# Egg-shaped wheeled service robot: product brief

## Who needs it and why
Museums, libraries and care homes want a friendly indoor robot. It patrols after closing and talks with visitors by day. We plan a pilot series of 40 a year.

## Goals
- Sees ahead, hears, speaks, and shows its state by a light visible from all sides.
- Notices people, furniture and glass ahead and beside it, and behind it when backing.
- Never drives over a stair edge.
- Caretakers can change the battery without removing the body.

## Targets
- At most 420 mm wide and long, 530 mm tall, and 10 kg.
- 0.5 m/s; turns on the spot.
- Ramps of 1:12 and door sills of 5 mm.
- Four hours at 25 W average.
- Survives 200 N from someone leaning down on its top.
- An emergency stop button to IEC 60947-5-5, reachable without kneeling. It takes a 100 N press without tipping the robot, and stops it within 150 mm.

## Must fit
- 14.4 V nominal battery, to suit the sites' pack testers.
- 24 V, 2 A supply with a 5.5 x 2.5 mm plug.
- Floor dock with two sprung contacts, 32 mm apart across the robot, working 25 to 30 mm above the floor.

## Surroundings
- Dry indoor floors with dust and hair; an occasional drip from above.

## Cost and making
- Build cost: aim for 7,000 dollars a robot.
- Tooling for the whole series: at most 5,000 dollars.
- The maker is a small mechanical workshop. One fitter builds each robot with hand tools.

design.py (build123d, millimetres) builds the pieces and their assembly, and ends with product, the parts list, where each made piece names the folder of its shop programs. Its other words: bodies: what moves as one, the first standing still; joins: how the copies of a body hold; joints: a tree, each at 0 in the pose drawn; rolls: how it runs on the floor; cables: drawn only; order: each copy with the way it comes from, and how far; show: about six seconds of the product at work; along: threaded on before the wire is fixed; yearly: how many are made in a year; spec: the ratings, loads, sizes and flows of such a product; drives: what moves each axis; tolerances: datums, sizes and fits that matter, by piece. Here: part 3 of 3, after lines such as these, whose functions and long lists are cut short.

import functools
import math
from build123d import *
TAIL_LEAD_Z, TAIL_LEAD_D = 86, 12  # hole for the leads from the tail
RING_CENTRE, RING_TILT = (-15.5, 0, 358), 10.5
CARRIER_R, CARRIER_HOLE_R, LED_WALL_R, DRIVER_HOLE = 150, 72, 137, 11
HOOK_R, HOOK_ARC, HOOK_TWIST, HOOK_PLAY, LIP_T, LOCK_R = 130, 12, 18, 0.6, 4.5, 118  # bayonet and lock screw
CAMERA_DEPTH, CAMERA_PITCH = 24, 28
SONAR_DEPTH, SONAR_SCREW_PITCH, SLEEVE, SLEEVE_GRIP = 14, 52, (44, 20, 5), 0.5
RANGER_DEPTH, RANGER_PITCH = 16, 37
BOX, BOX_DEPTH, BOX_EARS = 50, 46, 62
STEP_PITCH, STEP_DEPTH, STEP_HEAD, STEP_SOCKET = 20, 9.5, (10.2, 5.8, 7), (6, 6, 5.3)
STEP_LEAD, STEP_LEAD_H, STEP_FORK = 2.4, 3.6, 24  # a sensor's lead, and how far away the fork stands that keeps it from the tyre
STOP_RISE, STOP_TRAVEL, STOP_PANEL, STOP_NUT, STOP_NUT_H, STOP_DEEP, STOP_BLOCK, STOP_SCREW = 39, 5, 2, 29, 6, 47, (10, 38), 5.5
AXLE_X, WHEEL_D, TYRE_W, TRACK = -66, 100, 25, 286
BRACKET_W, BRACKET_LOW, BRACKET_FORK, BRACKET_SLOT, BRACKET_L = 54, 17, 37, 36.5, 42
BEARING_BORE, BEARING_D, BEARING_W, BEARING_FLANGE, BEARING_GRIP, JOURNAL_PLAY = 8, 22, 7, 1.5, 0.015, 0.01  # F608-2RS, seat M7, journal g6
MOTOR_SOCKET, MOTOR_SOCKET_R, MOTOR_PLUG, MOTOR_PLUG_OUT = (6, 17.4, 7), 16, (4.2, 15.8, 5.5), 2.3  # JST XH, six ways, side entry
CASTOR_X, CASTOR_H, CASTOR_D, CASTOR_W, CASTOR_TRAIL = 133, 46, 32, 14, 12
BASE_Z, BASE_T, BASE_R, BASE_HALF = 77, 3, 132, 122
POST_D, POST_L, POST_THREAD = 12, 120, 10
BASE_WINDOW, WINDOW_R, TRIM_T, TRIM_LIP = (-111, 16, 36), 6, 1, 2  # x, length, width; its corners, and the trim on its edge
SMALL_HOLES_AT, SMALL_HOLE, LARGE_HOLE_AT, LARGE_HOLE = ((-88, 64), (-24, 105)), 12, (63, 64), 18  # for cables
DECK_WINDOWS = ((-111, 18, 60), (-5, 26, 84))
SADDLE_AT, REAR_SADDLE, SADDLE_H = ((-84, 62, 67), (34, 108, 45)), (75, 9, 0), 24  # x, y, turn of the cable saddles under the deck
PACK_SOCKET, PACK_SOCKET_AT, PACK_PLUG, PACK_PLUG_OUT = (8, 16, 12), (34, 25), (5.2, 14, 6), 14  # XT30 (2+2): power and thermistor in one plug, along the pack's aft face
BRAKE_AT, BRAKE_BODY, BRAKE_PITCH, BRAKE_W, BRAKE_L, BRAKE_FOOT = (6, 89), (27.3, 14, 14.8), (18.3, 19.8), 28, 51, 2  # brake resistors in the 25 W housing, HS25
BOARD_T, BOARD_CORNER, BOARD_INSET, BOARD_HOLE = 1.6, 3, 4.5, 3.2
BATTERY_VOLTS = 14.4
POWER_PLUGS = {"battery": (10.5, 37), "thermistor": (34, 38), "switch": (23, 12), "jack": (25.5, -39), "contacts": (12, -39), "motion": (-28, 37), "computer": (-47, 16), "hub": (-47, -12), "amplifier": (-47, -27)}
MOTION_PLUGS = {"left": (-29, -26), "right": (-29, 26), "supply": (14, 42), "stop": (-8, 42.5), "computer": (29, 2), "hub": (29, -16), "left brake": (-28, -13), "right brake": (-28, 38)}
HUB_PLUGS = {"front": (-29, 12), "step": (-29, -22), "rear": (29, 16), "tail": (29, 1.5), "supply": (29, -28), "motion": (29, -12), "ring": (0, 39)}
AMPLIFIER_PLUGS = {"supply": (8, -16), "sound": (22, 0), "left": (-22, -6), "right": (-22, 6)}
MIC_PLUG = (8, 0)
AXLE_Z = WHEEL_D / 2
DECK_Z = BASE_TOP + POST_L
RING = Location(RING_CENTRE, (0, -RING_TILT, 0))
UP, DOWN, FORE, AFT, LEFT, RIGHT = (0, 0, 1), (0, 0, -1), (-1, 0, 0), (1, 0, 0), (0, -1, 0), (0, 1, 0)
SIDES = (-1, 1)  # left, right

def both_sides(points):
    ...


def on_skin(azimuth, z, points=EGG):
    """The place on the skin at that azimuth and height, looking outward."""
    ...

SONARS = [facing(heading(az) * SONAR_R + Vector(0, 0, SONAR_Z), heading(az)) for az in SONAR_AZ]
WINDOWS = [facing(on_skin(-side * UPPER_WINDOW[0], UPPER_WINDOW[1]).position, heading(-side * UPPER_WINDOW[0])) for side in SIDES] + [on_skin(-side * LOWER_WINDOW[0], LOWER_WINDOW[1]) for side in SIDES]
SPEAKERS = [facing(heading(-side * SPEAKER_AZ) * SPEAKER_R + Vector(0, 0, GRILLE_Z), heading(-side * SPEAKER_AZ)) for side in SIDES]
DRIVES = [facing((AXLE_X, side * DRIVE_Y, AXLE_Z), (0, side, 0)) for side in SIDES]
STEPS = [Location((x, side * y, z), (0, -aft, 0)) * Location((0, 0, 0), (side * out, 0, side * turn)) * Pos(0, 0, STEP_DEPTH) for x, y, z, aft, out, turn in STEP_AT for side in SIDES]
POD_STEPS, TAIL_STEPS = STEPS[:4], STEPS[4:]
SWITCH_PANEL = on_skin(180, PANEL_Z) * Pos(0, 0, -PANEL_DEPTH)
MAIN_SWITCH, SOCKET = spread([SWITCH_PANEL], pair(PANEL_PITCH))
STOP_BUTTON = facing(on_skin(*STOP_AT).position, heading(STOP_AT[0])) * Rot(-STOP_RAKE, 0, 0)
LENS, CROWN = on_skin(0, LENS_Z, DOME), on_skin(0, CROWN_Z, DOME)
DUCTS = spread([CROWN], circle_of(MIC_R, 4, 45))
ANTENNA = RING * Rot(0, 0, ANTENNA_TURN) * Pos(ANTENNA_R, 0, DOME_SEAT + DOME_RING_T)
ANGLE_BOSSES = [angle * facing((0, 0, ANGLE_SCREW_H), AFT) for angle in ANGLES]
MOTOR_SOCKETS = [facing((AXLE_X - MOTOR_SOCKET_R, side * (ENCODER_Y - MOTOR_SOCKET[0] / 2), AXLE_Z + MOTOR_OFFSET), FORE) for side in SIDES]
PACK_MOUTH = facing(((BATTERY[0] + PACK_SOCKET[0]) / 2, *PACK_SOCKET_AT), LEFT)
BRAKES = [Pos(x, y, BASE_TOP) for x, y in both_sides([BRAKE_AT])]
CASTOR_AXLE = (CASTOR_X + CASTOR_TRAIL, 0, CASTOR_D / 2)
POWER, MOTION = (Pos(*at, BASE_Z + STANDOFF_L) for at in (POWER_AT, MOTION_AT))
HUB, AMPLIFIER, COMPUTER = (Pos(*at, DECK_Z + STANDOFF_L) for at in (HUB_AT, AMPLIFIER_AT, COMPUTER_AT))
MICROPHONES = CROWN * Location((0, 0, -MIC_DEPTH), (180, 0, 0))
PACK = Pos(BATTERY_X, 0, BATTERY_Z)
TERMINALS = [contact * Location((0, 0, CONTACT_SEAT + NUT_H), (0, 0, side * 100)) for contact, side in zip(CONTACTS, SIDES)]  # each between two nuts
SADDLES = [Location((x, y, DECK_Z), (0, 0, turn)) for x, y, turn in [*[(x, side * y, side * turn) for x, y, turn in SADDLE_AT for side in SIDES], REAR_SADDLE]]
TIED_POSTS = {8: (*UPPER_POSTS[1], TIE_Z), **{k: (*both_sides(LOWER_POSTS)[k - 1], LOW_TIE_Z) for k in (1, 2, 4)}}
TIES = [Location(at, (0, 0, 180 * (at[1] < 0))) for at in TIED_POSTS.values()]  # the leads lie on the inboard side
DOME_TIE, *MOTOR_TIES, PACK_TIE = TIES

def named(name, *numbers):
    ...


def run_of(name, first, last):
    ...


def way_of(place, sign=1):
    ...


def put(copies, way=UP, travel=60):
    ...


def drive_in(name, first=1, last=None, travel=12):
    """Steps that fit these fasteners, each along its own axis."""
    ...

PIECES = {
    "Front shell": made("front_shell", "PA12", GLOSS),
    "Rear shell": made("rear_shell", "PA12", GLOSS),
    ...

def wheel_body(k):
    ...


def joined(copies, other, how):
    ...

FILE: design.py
JOINS = [
    *joined(run_of("Standoff", 1, 8), "Base plate-1", "press"),
    *joined(run_of("Standoff", 9, 16) + run_of("Computer standoff", 1, 4) + run_of("Clinch nut", 1, 6), "Deck-1", "press"),
    *joined(run_of("Bracket insert", 1, 4) + run_of("Speaker insert", 1, 4) + run_of("Seam insert", 1, 4) + run_of("Peg insert", 1, 2), "Front shell-1", "press"),
    *joined(run_of("Bracket insert", 5, 6) + run_of("Peg insert", 3, 4), "Rear shell-1", "press"),
    *joined(run_of("Belly insert", 1, 4), "Belly-1", "press"),
    *joined(run_of("Tail insert", 1, 2), "Tail fairing-1", "press"),
    *joined(run_of("Infrared window", 1, len(WINDOWS)), "Front shell-1", "glue"),
    *joined(["Lens window-1", "Antenna-1"], "Dome-1", "glue"),
    *[[f"Sonar sleeve-{k}", f"Sonar-{k}", "press"] for k in range(1, len(SONARS) + 1)],
    ["Carrier insert-1", "Ring carrier-1", "press"],
    ["LED strip-1", "Ring carrier-1", "glue"],
    *joined(run_of("Microphone membrane", 1, len(DUCTS)), "Microphone board-1", "glue"),
    *[[f"Microphone gasket-{k}", f"Microphone membrane-{k}", "glue"] for k in range(1, len(DUCTS) + 1)],
    *[[f"Speaker gasket-{k}", f"Speaker box-{k}", "glue"] for k in (1, 2)],
    ["Battery pad-1", "Base plate-1", "glue"],
    ["Battery plug-1", "Battery-1", "press"],
    *joined([*run_of("Small grommet", 1, 4), *run_of("Large grommet", 1, 2), "Base edge trim-1"], "Base plate-1", "snap"),
    *joined(["Front edge trim-1", "Middle edge trim-1"], "Deck-1", "snap"),
    *joined(run_of("Cable saddle", 1, len(SADDLES)), "Deck-1", "glue"),
    *[[f"Cable tie-{k}", f"Post-{post}", "tie"] for k, post in enumerate(TIED_POSTS, 1)],
    ["Main switch-1", "Rear shell-1", "snap"],
    # The bearings' inner rings need no join: they are a sliding fit on the journal, between its collar and its clip.
    *[join for k in (1, 2) for join in (
        *joined(named("Bearing outer ring", 2 * k - 1, 2 * k) + named("Dowel", k, k + 2, 2 * k + 3, 2 * k + 4), f"Drive bracket-{k}", "press"),
        [f"Motor plug-{k}", f"Gear motor socket-{k}", "press"], [f"Key-{k}", f"Axle-{k}", "press"], [f"Tyre-{k}", f"Wheel hub-{k}", "overmould"], [f"Felt washer-{k}", f"Wheel hub-{k}", "glue"])],
]

def drive_steps(k):
    out, back = way_of(DRIVES[k - 1]), way_of(DRIVES[k - 1], -1)
    return [
        {"group": f"motor {k}", "steps": [{"put": [f"Gear motor-{k}", f"Gear motor shaft-{k}", f"Gear motor socket-{k}"]}, put(f"Motor plate-{k}", out, 30), *drive_in("Motor screw, thread lock", 4 * k - 3, 4 * k)]},
        {"group": f"drive {k}", "steps": [
            {"put": [f"Drive bracket-{k}"]}, put(named("Dowel", 2 * k + 3, 2 * k + 4), back, 10),
            put([f"Bearing outer ring-{2 * k - 1}", f"Bearing inner ring-{2 * k - 1}"], back, 50),
            put([f"Bearing outer ring-{2 * k}", f"Bearing inner ring-{2 * k}"], out, 15),
            put(f"Axle-{k}", out, 45), put(f"Axle clip-{k}", UP, 40), put(f"Coupling-{k}", back, 40), put(f"@motor {k}", back, 30),
            *drive_in("Motor plate screw, thread lock", 4 * k - 3, 4 * k), *drive_in("Coupling screw, thread lock", 2 * k - 1, 2 * k),
            put(named("Dowel", k, k + 2), UP, 10), put(f"Key-{k}", DOWN, 15)]},
        put(f"@drive {k}", DOWN),
    ]


def wheel_steps(k):
    out, back = way_of(DRIVES[k - 1]), way_of(DRIVES[k - 1], -1)
    return [
        {"group": f"wheel {k}", "steps": [{"put": [f"Wheel hub-{k}"]}, put(f"Tyre-{k}", back, 30), put(f"Felt washer-{k}", back, 20)]},  # the tyre comes moulded on
        put(f"@wheel {k}", out, 70), put(f"Wheel washer-{k}", out, 30), *drive_in("Wheel screw, thread lock", k, k),
        put(f"{('Left', 'Right')[k - 1]} pod cover-1", out, 80), *drive_in("Pod screw", 3 * k - 2, 3 * k, 50),
    ]


def sonar_steps(first, last):
    return [step for k in range(first, last + 1) for step in (
        *[put(f"{name}-{k}", way_of(SONARS[k - 1], -1), 25) for name in ("Sonar sleeve", "Sonar")], *drive_in("Sonar screw", 2 * k - 1, 2 * k))]


def bracket_steps(first, last):
    return [step for k in range(first, last + 1) for step in (
        *drive_in("Bracket insert", k, k), put(f"Shell bracket-{k}", way_of(ANGLE_BOSSES[k - 1]), 15), *drive_in("Bracket screw", k, k))]


def step_sensor_steps(first, last, travel):
    return [*[put(f"Step sensor-{k}", way_of(STEPS[k - 1]), travel) for k in range(first, last + 1)], *drive_in("Step sensor screw", 2 * first - 1, 2 * last, 10)]


PANEL_OUT, PANEL_IN = way_of(SWITCH_PANEL), way_of(SWITCH_PANEL, -1)
ORDER = [
    {"put": ["Base plate-1"]},
    put(run_of("Standoff", 1, 8), DOWN, 15), put([*run_of("Small grommet", 1, 4), *run_of("Large grommet", 1, 2), "Base edge trim-1"], UP, 10),
    *drive_steps(1), *drive_steps(2), *drive_in("Drive screw, thread lock"),
    put("Castor bracket-1", DOWN), *drive_in("Castor bracket screw, thread lock"),
    put(["Castor plate-1", "Castor fork-1", "Castor wheel-1"], DOWN), *drive_in("Castor screw, thread lock"),
    put("Battery pad-1", DOWN), put(run_of("Brake resistor", 1, 2)), *drive_in("Resistor screw, thread lock"),
    put(["Power board-1", "Motion board-1"]), *drive_in("Board screw", 1, 8),
    put(run_of("Post", 1, 4)), *drive_in("Post screw", 1, 4),
    # The motors' leads and the pack's are plugged to their boards and tied now; the pack's plug then hangs under the base plate
    put(run_of("Motor plug", 1, 2), FORE, 20), {"put": run_of("Cable tie", 2, len(TIES)), "in_place": "tied"},
    {"group": "deck", "steps": [
        {"put": ["Deck-1"]}, put(run_of("Standoff", 9, 16) + run_of("Computer standoff", 1, 4) + run_of("Clinch nut", 1, 6), DOWN, 15),
        put(["Front edge trim-1", "Middle edge trim-1"], UP, 10), put(run_of("Cable saddle", 1, len(SADDLES)), DOWN, 10),
        put(["Sensor board-1", "Amplifier board-1", "Computer-1"]), *drive_in("Board screw", 9, 16), *drive_in("Computer screw"),
        put(run_of("Post", 5, 8)), *drive_in("Post screw", 5, 8)]},
    put("@deck"), *drive_in("Deck screw"),
    *[{"group": f"speaker {k}", "steps": [{"put": [f"Speaker box-{k}"]}, put(f"Speaker-{k}", way_of(place), 25), *drive_in("Speaker screw", 4 * k - 3, 4 * k), put(f"Speaker gasket-{k}", way_of(place), 10)]}
      for k, place in enumerate(SPEAKERS, 1)],
    {"group": "front", "steps": [
        {"put": ["Front shell-1"]}, *drive_in("Seam insert"), *drive_in("Peg insert", 1, 2), *drive_in("Speaker insert"), *sonar_steps(1, 5),
        *[step for k, window in enumerate(WINDOWS, 1) for step in (
            put(f"Infrared window-{k}", way_of(window), 15), put(f"Infrared ranger-{k}", way_of(window, -1), 20), *drive_in("Ranger screw", 2 * k - 1, 2 * k))],
        put("@speaker 1", AFT), put("@speaker 2", AFT), *drive_in("Box screw"), *bracket_steps(1, 4)]},
    put("@front", FORE, 200), *drive_in("Foot screw", 1, 4),
    # The belly goes on while the back is open, so that a hand reaches its plugs
    {"group": "belly", "steps": [
        {"put": ["Belly-1"]}, *drive_in("Belly insert"), *step_sensor_steps(1, 4, 90),
        put(run_of("Charging contact", 1, 2), DOWN, 20), put(run_of("Contact nut", 1, 2), UP, 15), put(run_of("Ring terminal", 1, 2), UP, 15), put(run_of("Contact nut", 3, 4), UP, 15)]},
    put("@belly", DOWN, 130), *drive_in("Belly screw, thread lock", travel=60),
    {"group": "tail", "steps": [{"put": ["Tail fairing-1"]}, *drive_in("Tail insert"), *step_sensor_steps(5, 6, 50)]},
    {"group": "rear", "steps": [
        {"put": ["Rear shell-1"]}, *drive_in("Peg insert", 3, 4), *sonar_steps(6, 8),
        put(["Main switch-1", "Main switch rocker-1"], PANEL_OUT, 30),
        put(["Stop button-1", "Stop button cap-1"], way_of(STOP_BUTTON), 20), put("Stop button nut-1", way_of(STOP_BUTTON, -1), 20), put("Stop button contacts-1", way_of(STOP_BUTTON, -1), 20),
        put("Charging socket-1", PANEL_OUT, 25), put("Charging socket nut-1", PANEL_IN, 25),
        put("@tail", AFT), *drive_in("Tail screw"), *bracket_steps(5, 6)]},
    put("@rear", AFT, 200), *drive_in("Seam screw", travel=20), *drive_in("Foot screw", 5, 6),
    *wheel_steps(1), *wheel_steps(2),
    {"group": "ring", "steps": [
        {"put": ["Ring carrier-1"]}, *drive_in("Carrier insert"), put("LED strip-1", way_of(RING), 20), put("Light ring-1", way_of(RING), 20), *drive_in("Ring screw")]},
    put("@ring"), *drive_in("Carrier screw, thread lock", travel=60), {"put": ["Cable tie-1"], "in_place": "tied"},
    {"group": "microphones", "steps": [{"put": ["Microphone board-1"]}, *[put(run_of(name, 1, len(DUCTS)), way_of(CROWN), 10) for name in ("Microphone membrane", "Microphone gasket")]]},
    {"group": "head", "steps": [
        {"put": ["Dome-1"]}, {"put": ["Antenna-1"], "path": [[round(v, 2) for v in (ANTENNA * Pos(*move)).position - ANTENNA.position] for move in ((0, 0, 2), (-30, 0, 0), (0, 0, -30))]},
        put("Lens window-1", way_of(LENS), 10), put("Camera-1", way_of(LENS, -1), 30), *drive_in("Camera screw"),
        put("@microphones", way_of(CROWN, -1), 30), *drive_in("Microphone screw")]},
    {**put("@head", way_of(RING), 30), "turn": {"at": list(RING_CENTRE), "axis": way_of(RING), "angle": HOOK_TWIST}},
    *drive_in("Lock screw", travel=45),
    # The pack goes in last: its plug is drawn out through the door and pushed on in the hand, and the loop is tucked in behind it
    {"group": "pack", "steps": [{"put": ["Battery-1"]}, put("Battery plug-1", LEFT, 100)]},
    put("@pack", DOWN, 70), put("Battery tray-1", DOWN, 70), *drive_in("Tray screw, thread lock", travel=60), put("Battery door-1", DOWN, 30), *drive_in("Door screw", travel=20),
]


def spot(place, x=0, y=0, z=0):
    return (place * Pos(x, y, z)).position


def plug(board, at, rise=20):
    """The end of a cable in a plug that stands upright on a board."""
    return [spot(board, *at, BOARD_T + rise), spot(board, *at, BOARD_T + 1)]


def lead(place, z, run=14, y=0):
    """The start of a cable at a socket in the back of a unit."""
    return [spot(place, 0, y, z), spot(place, 0, y, z - run)]


def through(x, y, z):
    """Straight up through a hole in a plate at that height."""
    return [(x, y, z - 7), (x, y, z + 9)]


def cable(d, colour, *points):
    points = [Vector(p) for p in points]
    ways = [(points[min(k + 1, len(points) - 1)] - p).normalized() + (p - points[max(k - 1, 0)]).normalized() if 0 < k < len(points) - 1 else points[max(k, 1)] - points[max(k, 1) - 1] for k, p in enumerate(points)]
    return {"d": d, "finish": f"{colour} plastic", "through": [["frame", [round(v, 1) for v in p], [round(v, 2) for v in way.normalized()]] for p, way in zip(points, ways)]}


def tied(tie, aside=0, off=2.5):
    """Down the post, through the cable tie."""
    return [spot(tie, aside, -POST_D / 2 - off, z) for z in (10, 2, -2, -10)]


def pack_loop(y):
    """From the pack's plug, at that height on it, round the service loop behind the pack."""
    start = lead(PACK * PACK_MOUTH, PACK_PLUG_OUT, -20, y)
    return [*start, *[(*at, start[0].Z) for at in ((55, -19), (61, -34), (73, -39), (86, -33), (91, -19), (89, 6), (76, 32))]]


def step_lead(step):
    """From a step sensor's socket, over its screw and through the fork."""
    return [spot(step, x, 0, STEP_LEAD_H + rise) for x, rise in ((STEP_SOCKET[0] / 2, 0), (STEP_PITCH / 2, 1.3), (STEP_FORK - 4, 0), (STEP_FORK + 2, 0), (STEP_FORK + 8, 1.5))]


def saddled(k):
    return spot(SADDLES[k], z=4 - SADDLE_H)


def front_loom(y):
    """Up through the deck's front window to the sensor board."""
    return [*through(DECK_WINDOWS[0][0], y, DECK_Z), (-103, (y + 12) / 2, 234), *plug(HUB, HUB_PLUGS["front"], 16)]


def step_loom(y):
    return [*through(DECK_WINDOWS[0][0] + 5, y, DECK_Z), (-102, (y - 22) / 2, 236), *plug(HUB, HUB_PLUGS["step"], 16)]


def rear_loom(y):
    return [*through(-12, y, DECK_Z), (-17, y, 234), *plug(HUB, HUB_PLUGS["rear"], 16)]


# Rails: pack 14.4 V (12 to 16.8), 10 A fuse, main switch and low-battery cut-off on the power board -> 14.4 V, 6 A to the motion board; 5 V, 3 A to the computer;
#   a second 5 V, 3 A to the sensor board and the amplifier. A plated hole each on the power board and the amplifier ties ground to the base plate and the deck.
# Cut-off: it parts every load from the pack at 12.1 V and joins them again at 13.7 V. The charger feeds the pack's side of it, so a flat robot charges while switched on.
#   Before that the motion controller, which reads the rail, sends the robot to its charger and has the computer close its files.
# Charging: 24 V, 2 A from the socket or the belly contacts, each through a diode, to the LT3652HV charger on the power board: 2 A up to 16.7 V, ended by its timer,
#   held off under 20.6 V at the inlet and while the pack's thermistor is outside 0 to 40 C; then a 3 A fuse. Without a supply it is shut down.
# Plugs: XT30 pack; VH main switch (2 poles) and motion board (3); Mini-Fit stop button; Micro-Fit belly contacts (2) and socket (3); XH 5 V and motors; EH brake resistors; PH signals and speakers.
#   At the pack one XT30 (2+2) carries power and thermistor, on a service loop that lets it hang 140 mm out of the door.
# Motors: each has a DRV8871 bridge on the motion board (12 V by PWM); its encoder goes to a timer there, in the same six-wire lead.
#   The tail lifts at 0.76 N m a wheel rearward, so the bridges are limited to 1 A (0.53 N m), and are switched up to 2.9 A (1.5 N m) only while they pull forward. 
#   The controller brakes on a ramp of 2.5 m/s2: 60 mm from 0.5 m/s, with 20 ms of delay.
# Stop button: one contact is in the bridges' supply, the other in the coil of the brake relay. Whenever that relay drops (stop, main switch, flat pack, reset),
#   it lays a brake resistor across each motor: a stop in about 90 mm. The controller pulls it in again only on a new start command, and then tries both resistors.
#   They are 4.7 ohms and 25 W, with the base plate as their heat sink: rolled by hand, each takes 4 to 7 W at 0.5 m/s, and the tyres slip at about 25 W.
#   The controller also reads the bridges' rail, and which inlet has a supply: it may drive off the belly contacts, but stands still while a lead is in the socket.
# Sensor board: eight sonars (front and rear loom), four infrared rangers (front loom), four step sensors in the pods and two in the tail (a loom each), the LED strip.
#   The step sensors see the floor on each tyre's outer edge, 73 mm before it and 74 behind, and 62 to 86 mm behind the castor; the robot backs at 0.3 m/s, and then stops in 24 mm.
#   The lower rangers look down, and find a step some 300 mm before the wheels do; the controller then slows to 0.3 m/s.
# Computer: camera by USB, microphone board and motion board on its pin header, antenna, sound to the amplifier, which drives both speakers.
# The dome's and the pack's leads have their service loops; those to the shells and the belly are cut 120 mm longer than drawn, so that a cover can be held off and unplugged
CABLES = [
    cable(5, "red", *pack_loop(-2), (68, 50, 55), (64, 60, 60), *through(62, 64, BASE_Z + 1), (61, 69, 99), (58, 84, 114), *tied(PACK_TIE, -0.5)[::-1], (58, 84, 160), (60, 65, 167), (65, 38, 146), *plug(POWER, POWER_PLUGS["battery"])),
    cable(2, "black", *pack_loop(4), (70, 52, 62), *through(67, 64, BASE_Z + 1), (66, 78, 106), *tied(PACK_TIE, 4, 0)[::-1], (65, 84, 159), (72, 66, 160), (89, 42, 126), *plug(POWER, POWER_PLUGS["thermistor"])),
    cable(5, "red", *lead(MAIN_SWITCH, -22, 16), (100, -6, 152), (83, 9, 134), *plug(POWER, POWER_PLUGS["switch"])),
    cable(3.5, "black", *lead(SOCKET, -19, 10), (124, 4, 128), (96, -30, 128), *plug(POWER, POWER_PLUGS["jack"])),
    cable(5, "red", *lead(STOP_BUTTON, -STOP_DEEP, 8, -14), (78, 134, 250), (48, 152, 236), (35, 161, 214), (34, 158, 182), (36, 128, 166), (10, 90, 150), (-52, 50, 134), *plug(MOTION, MOTION_PLUGS["stop"])),
    *[cable(2.4, colour, spot(terminal, 14, 0, 2), *points, *through(62 + 2 * k, -62 - 4 * k, BASE_Z), (66, -54, 110), *plug(POWER, POWER_PLUGS["contacts"]))
      for k, (terminal, colour, points) in enumerate(zip(TERMINALS, ("red", "black"), (((75, -37, 44), (66, -52, 54)), ((77, 37, 46), (78, 26, 56), (74, -32, 60), (68, -58, 58)))))],
    cable(5, "red", *plug(POWER, POWER_PLUGS["motion"])[::-1], (10, 38, 126), (-28, 41, 126), *plug(MOTION, MOTION_PLUGS["supply"])),
    cable(3.5, "black", *plug(POWER, POWER_PLUGS["computer"])[::-1], (4, -14, 160), *through(2, -34, DECK_Z), (8, -42, 224), (23, -42, 221), spot(COMPUTER, -21, -28, 4)),
    cable(3, "red", *plug(POWER, POWER_PLUGS["hub"])[::-1], (-4, -22, 160), *through(-11, -28, DECK_Z), (-17, -28, 236), *plug(HUB, HUB_PLUGS["supply"], 16)),
    cable(3, "red", *plug(POWER, POWER_PLUGS["amplifier"])[::-1], (14, 6, 156), *through(1, 35, DECK_Z), (0, 50, 238), *plug(AMPLIFIER, AMPLIFIER_PLUGS["supply"], 16)),
    cable(3, "grey", *plug(MOTION, MOTION_PLUGS["computer"])[::-1], (-14, 6, 156), *through(1, 8, DECK_Z), (10, 16, 240), (30, 24.5, 240), spot(COMPUTER, -12, 24.5, 10)),
    cable(3, "grey", *plug(MOTION, MOTION_PLUGS["hub"])[::-1], (-20, -14, 156), *through(-12, -12, DECK_Z), (-17, -12, 236), *plug(HUB, HUB_PLUGS["motion"], 16)),
    *[cable(4, "grey", *lead(socket, MOTOR_PLUG_OUT, -9), (-104, side * 11, 61), *through(BASE_WINDOW[0], side * 11, BASE_Z + 2), (-110, side * 17, 101), (-109, side * 31, 113),
            *tied(tie)[::-1], (-104, side * 34, 156), (-89, side * 25, 164), (-77, side * 17, 151), *plug(MOTION, MOTION_PLUGS[name]))
      for socket, tie, side, name in zip(MOTOR_SOCKETS, MOTOR_TIES, SIDES, ("left", "right"))],
    *[cable(1.8, "white", spot(brake, end * BRAKE_L / 2, 0, BRAKE_BODY[2] / 2), spot(brake, end * (BRAKE_L / 2 + 4), 0, BRAKE_BODY[2] / 2 + 1), spot(brake, end * (BRAKE_L / 2 + 11), -side * 3, 17),
            spot(brake, 29 * end - 16, -side * 12, 33), (-60, side * 52 + end, 120 + end), (-82 + end, MOTION_PLUGS[name][1] + side * 4, 119), *plug(MOTION, (MOTION_PLUGS[name][0] + 1.25 * end, MOTION_PLUGS[name][1])))
      for brake, side, name in zip(BRAKES, SIDES, ("left brake", "right brake")) for end in (-1, 1)],
    *[cable(STEP_LEAD, "yellow", *step_lead(step), (-114, side * 104, 42), (-102, side * 92, 54), (-95.5, side * 74, 54), (-90, side * 64, 58), *through(*hole, BASE_Z), (-92, side * 48, 150), (-96, side * 30 - 5, 180), *step_loom(side * 3 - 20))
      for step, side, hole in zip(POD_STEPS[:2], SIDES, both_sides(SMALL_HOLES_AT[:1]))],
    *[cable(STEP_LEAD, "yellow", *step_lead(step), (-13, side * 107, 42), *through(*hole, BASE_Z), (-36, side * 96, 126), (-82, side * 46, 160), (-90, side * 24 - 3, 181), *step_loom(side * 1.5 - 11))
      for step, side, hole in zip(POD_STEPS[2:], SIDES, both_sides(SMALL_HOLES_AT[1:]))],
    *[cable(STEP_LEAD, "yellow", *step_lead(step)[:2], (157, side * 41, 61), (155, side * 41, 76), (158, side * 22, 82), *[spot(on_skin(180, TAIL_LEAD_Z), side * 2, 0, z) for z in (7, -10)], (126, 30 + side * 2, 116), (108, 26 + side * 2, 170), spot(SADDLES[4], 0, side * 2, 10 - SADDLE_H),
            (12, 2 + side * 2, 184), *through(-8, 1.5 + side * 2, DECK_Z), (-16, 1.5, 234), *plug(HUB, HUB_PLUGS["tail"], 16)) for step, side in zip(TAIL_STEPS, SIDES)],
    cable(2.6, "blue", *lead(SONARS[0], -SONAR_DEPTH - 7.6), (-120, 0, 183), *front_loom(0)),
    *[cable(2.6, "blue", *lead(SONARS[k], -SONAR_DEPTH - 7.6, 8), (-128, side * 45, 180), (-121, side * 16, 183), *front_loom(side * 6)) for k, side in zip((1, 2), SIDES)],
    *[cable(2.6, "blue", *lead(SONARS[k], -SONAR_DEPTH - 7.6), saddled(k - 3), (-101, side * 29, 180), *front_loom(side * 25)) for k, side in zip((3, 4), SIDES)],
    *[cable(2.6, "blue", *lead(SONARS[k], -SONAR_DEPTH - 7.6), saddled(k - 3), (-2, 20 + side * 34, 180), *rear_loom(18 + side * 5)) for k, side in zip((5, 6), SIDES)],
    cable(2.6, "blue", *lead(SONARS[7], -SONAR_DEPTH - 7.6), saddled(4), (10, 18, 180), *rear_loom(18)),
    *[cable(2.4, "white", *lead(WINDOWS[k], -RANGER_DEPTH - 5.5), (-84, side * 88, 246), (-90, 12 + side * 22, 246), *plug(HUB, HUB_PLUGS["front"], 16)) for k, side in zip((0, 1), SIDES)],
    *[cable(2.4, "white", *lead(WINDOWS[k], -RANGER_DEPTH - 5.5, 8), (-126, side * 48, 150), (-118, side * 20, 172), *front_loom(side * 15)) for k, side in zip((2, 3), SIDES)],
    *[cable(3, "black", spot(speaker, 0, -12, -18), spot(speaker, 0, -12, -BOX_DEPTH), spot(speaker, 0, -12, -BOX_DEPTH - 8), *points, *plug(AMPLIFIER, AMPLIFIER_PLUGS[name], 16))
      for speaker, name, points in zip(SPEAKERS, ("left", "right"), (((-100, -30, 240), (-80, -10, 256), (-50, 46, 256)), ((-100, 44, 230), (-76, 92, 240), (-48, 92, 242))))],
    cable(3, "black", spot(COMPUTER, 20, -26.5, 4), (68, -42, 222), (60, -24, 256), (22, 56, 254), *plug(AMPLIFIER, AMPLIFIER_PLUGS["sound"], 16)),
    cable(3.5, "black", *lead(LENS, -CAMERA_DEPTH - 5.6), (-62, -12, 360), (-50, -35, 322), (-10, -58, 305), (35, -40, 305), (52, 0, 318), (50, 42, 324), *tied(DOME_TIE, 2.1, 2), (66, 54, 260), (112, 20, 252), (124, -1, 232), spot(COMPUTER, 54.5, -1, 9)),
    cable(4, "grey", *plug(MICROPHONES, MIC_PLUG)[::-1], (8, -22, 416), (-12, -55, 404), (-50, -35, 396), (-50, 15, 388), (-15, 45, 372), (30, 56, 328), *tied(DOME_TIE, -2.1, 2), (48, 46, 260), (55, 27, 244), spot(COMPUTER, 8, 24.5, 10)),
    cable(1.2, "grey", spot(ANTENNA, 0, 0, 0.5), spot(ANTENNA, -9, 0, 4), spot(ANTENNA, -50, 0, 8), (22, -36, 390), (45, -5, 392), (25, 20, 372), (5, 0, 340), (-25, -20, 320), (-10, -25, 285), (20, -4, 262), spot(COMPUTER, -24, 12, 20), spot(COMPUTER, -24, 12, BOARD_T)),
    cable(2.6, "green", spot(RING, LED_WALL_R, 12.5, 6.5), spot(RING, 120, 14, 6.5), spot(RING, 70, 22, 8), spot(RING, 44, 28, -12), (-30, 38, 290), *plug(HUB, HUB_PLUGS["ring"])),
]

WHEEL_SPEED = 570  # degrees a second: 0.5 m/s
product = {
    "name": "Egg-shaped wheeled service robot",
    "yearly": 40,  # a numbered pilot series
    "pieces": PIECES,
    "bodies": {"frame": ["Base plate-1"], "left wheel": wheel_body(1), "right wheel": wheel_body(2), "castor fork": ["Castor fork-1"], "castor wheel": ["Castor wheel-1"]},
    "joins": JOINS,
    "joints": [
        *[{"name": name, "type": "hinge", "on": "frame", "moves": name, "at": [AXLE_X, side * TRACK / 2, AXLE_Z], "axis": [0, -1, 0]} for name, side in zip(("left wheel", "right wheel"), SIDES)],
        {"name": "castor swivel", "type": "hinge", "on": "frame", "moves": "castor fork", "at": [CASTOR_X, 0, CASTOR_H - 5], "axis": list(UP)},
        {"name": "castor wheel", "type": "hinge", "on": "castor fork", "moves": "castor wheel", "at": list(CASTOR_AXLE), "axis": [0, -1, 0]},
    ],
    "drives": [{"joint": name, "by": [f"Gear motor-{k}", f"Gear motor shaft-{k}"], "rated": 0.5, "peak": 1.5, "speed": WHEEL_SPEED, "brake": False} for k, name in enumerate(("left wheel", "right wheel"), 1)],
    "rolls": {"along": list(FORE), "wheels": [["left wheel", "Tyre-1"], ["right wheel", "Tyre-2"], ["castor wheel", "Castor wheel-1"]]},
    "tolerances": {"Axle": {"features": [{"at": [0, (BEARING_BORE - JOURNAL_PLAY) / 2, BRACKET_L], "size": [-0.004, 0.005]}]},  # g6
                   "Drive bracket": {"features": [{"at": [0, 0, BRACKET_L], "size": [-0.006, 0.015]}]}},  # M7
    "cables": CABLES,
    "order": ORDER,
    "show": [
        {"light": True, "seconds": 0.5},
        {"move": {"roll": 500}, "seconds": 2},
        {"move": {"castor swivel": 180}, "seconds": 0.7},
        {"move": {"roll": 0}, "seconds": 2},
        {"move": {"castor swivel": 360}, "seconds": 0.8},
    ],
    "spec": {"size": [376, 376, 480], "grams": 9000, "volts": BATTERY_VOLTS, "watts": 25, "run_hours": 4,
             "loads": [{"on": "Dome-1", "newtons": 200, "way": list(DOWN)},  # someone leans on it
                       {"on": "Stop button cap-1", "newtons": 100, "way": way_of(STOP_BUTTON, -1)}]},  # twice what latches it
}
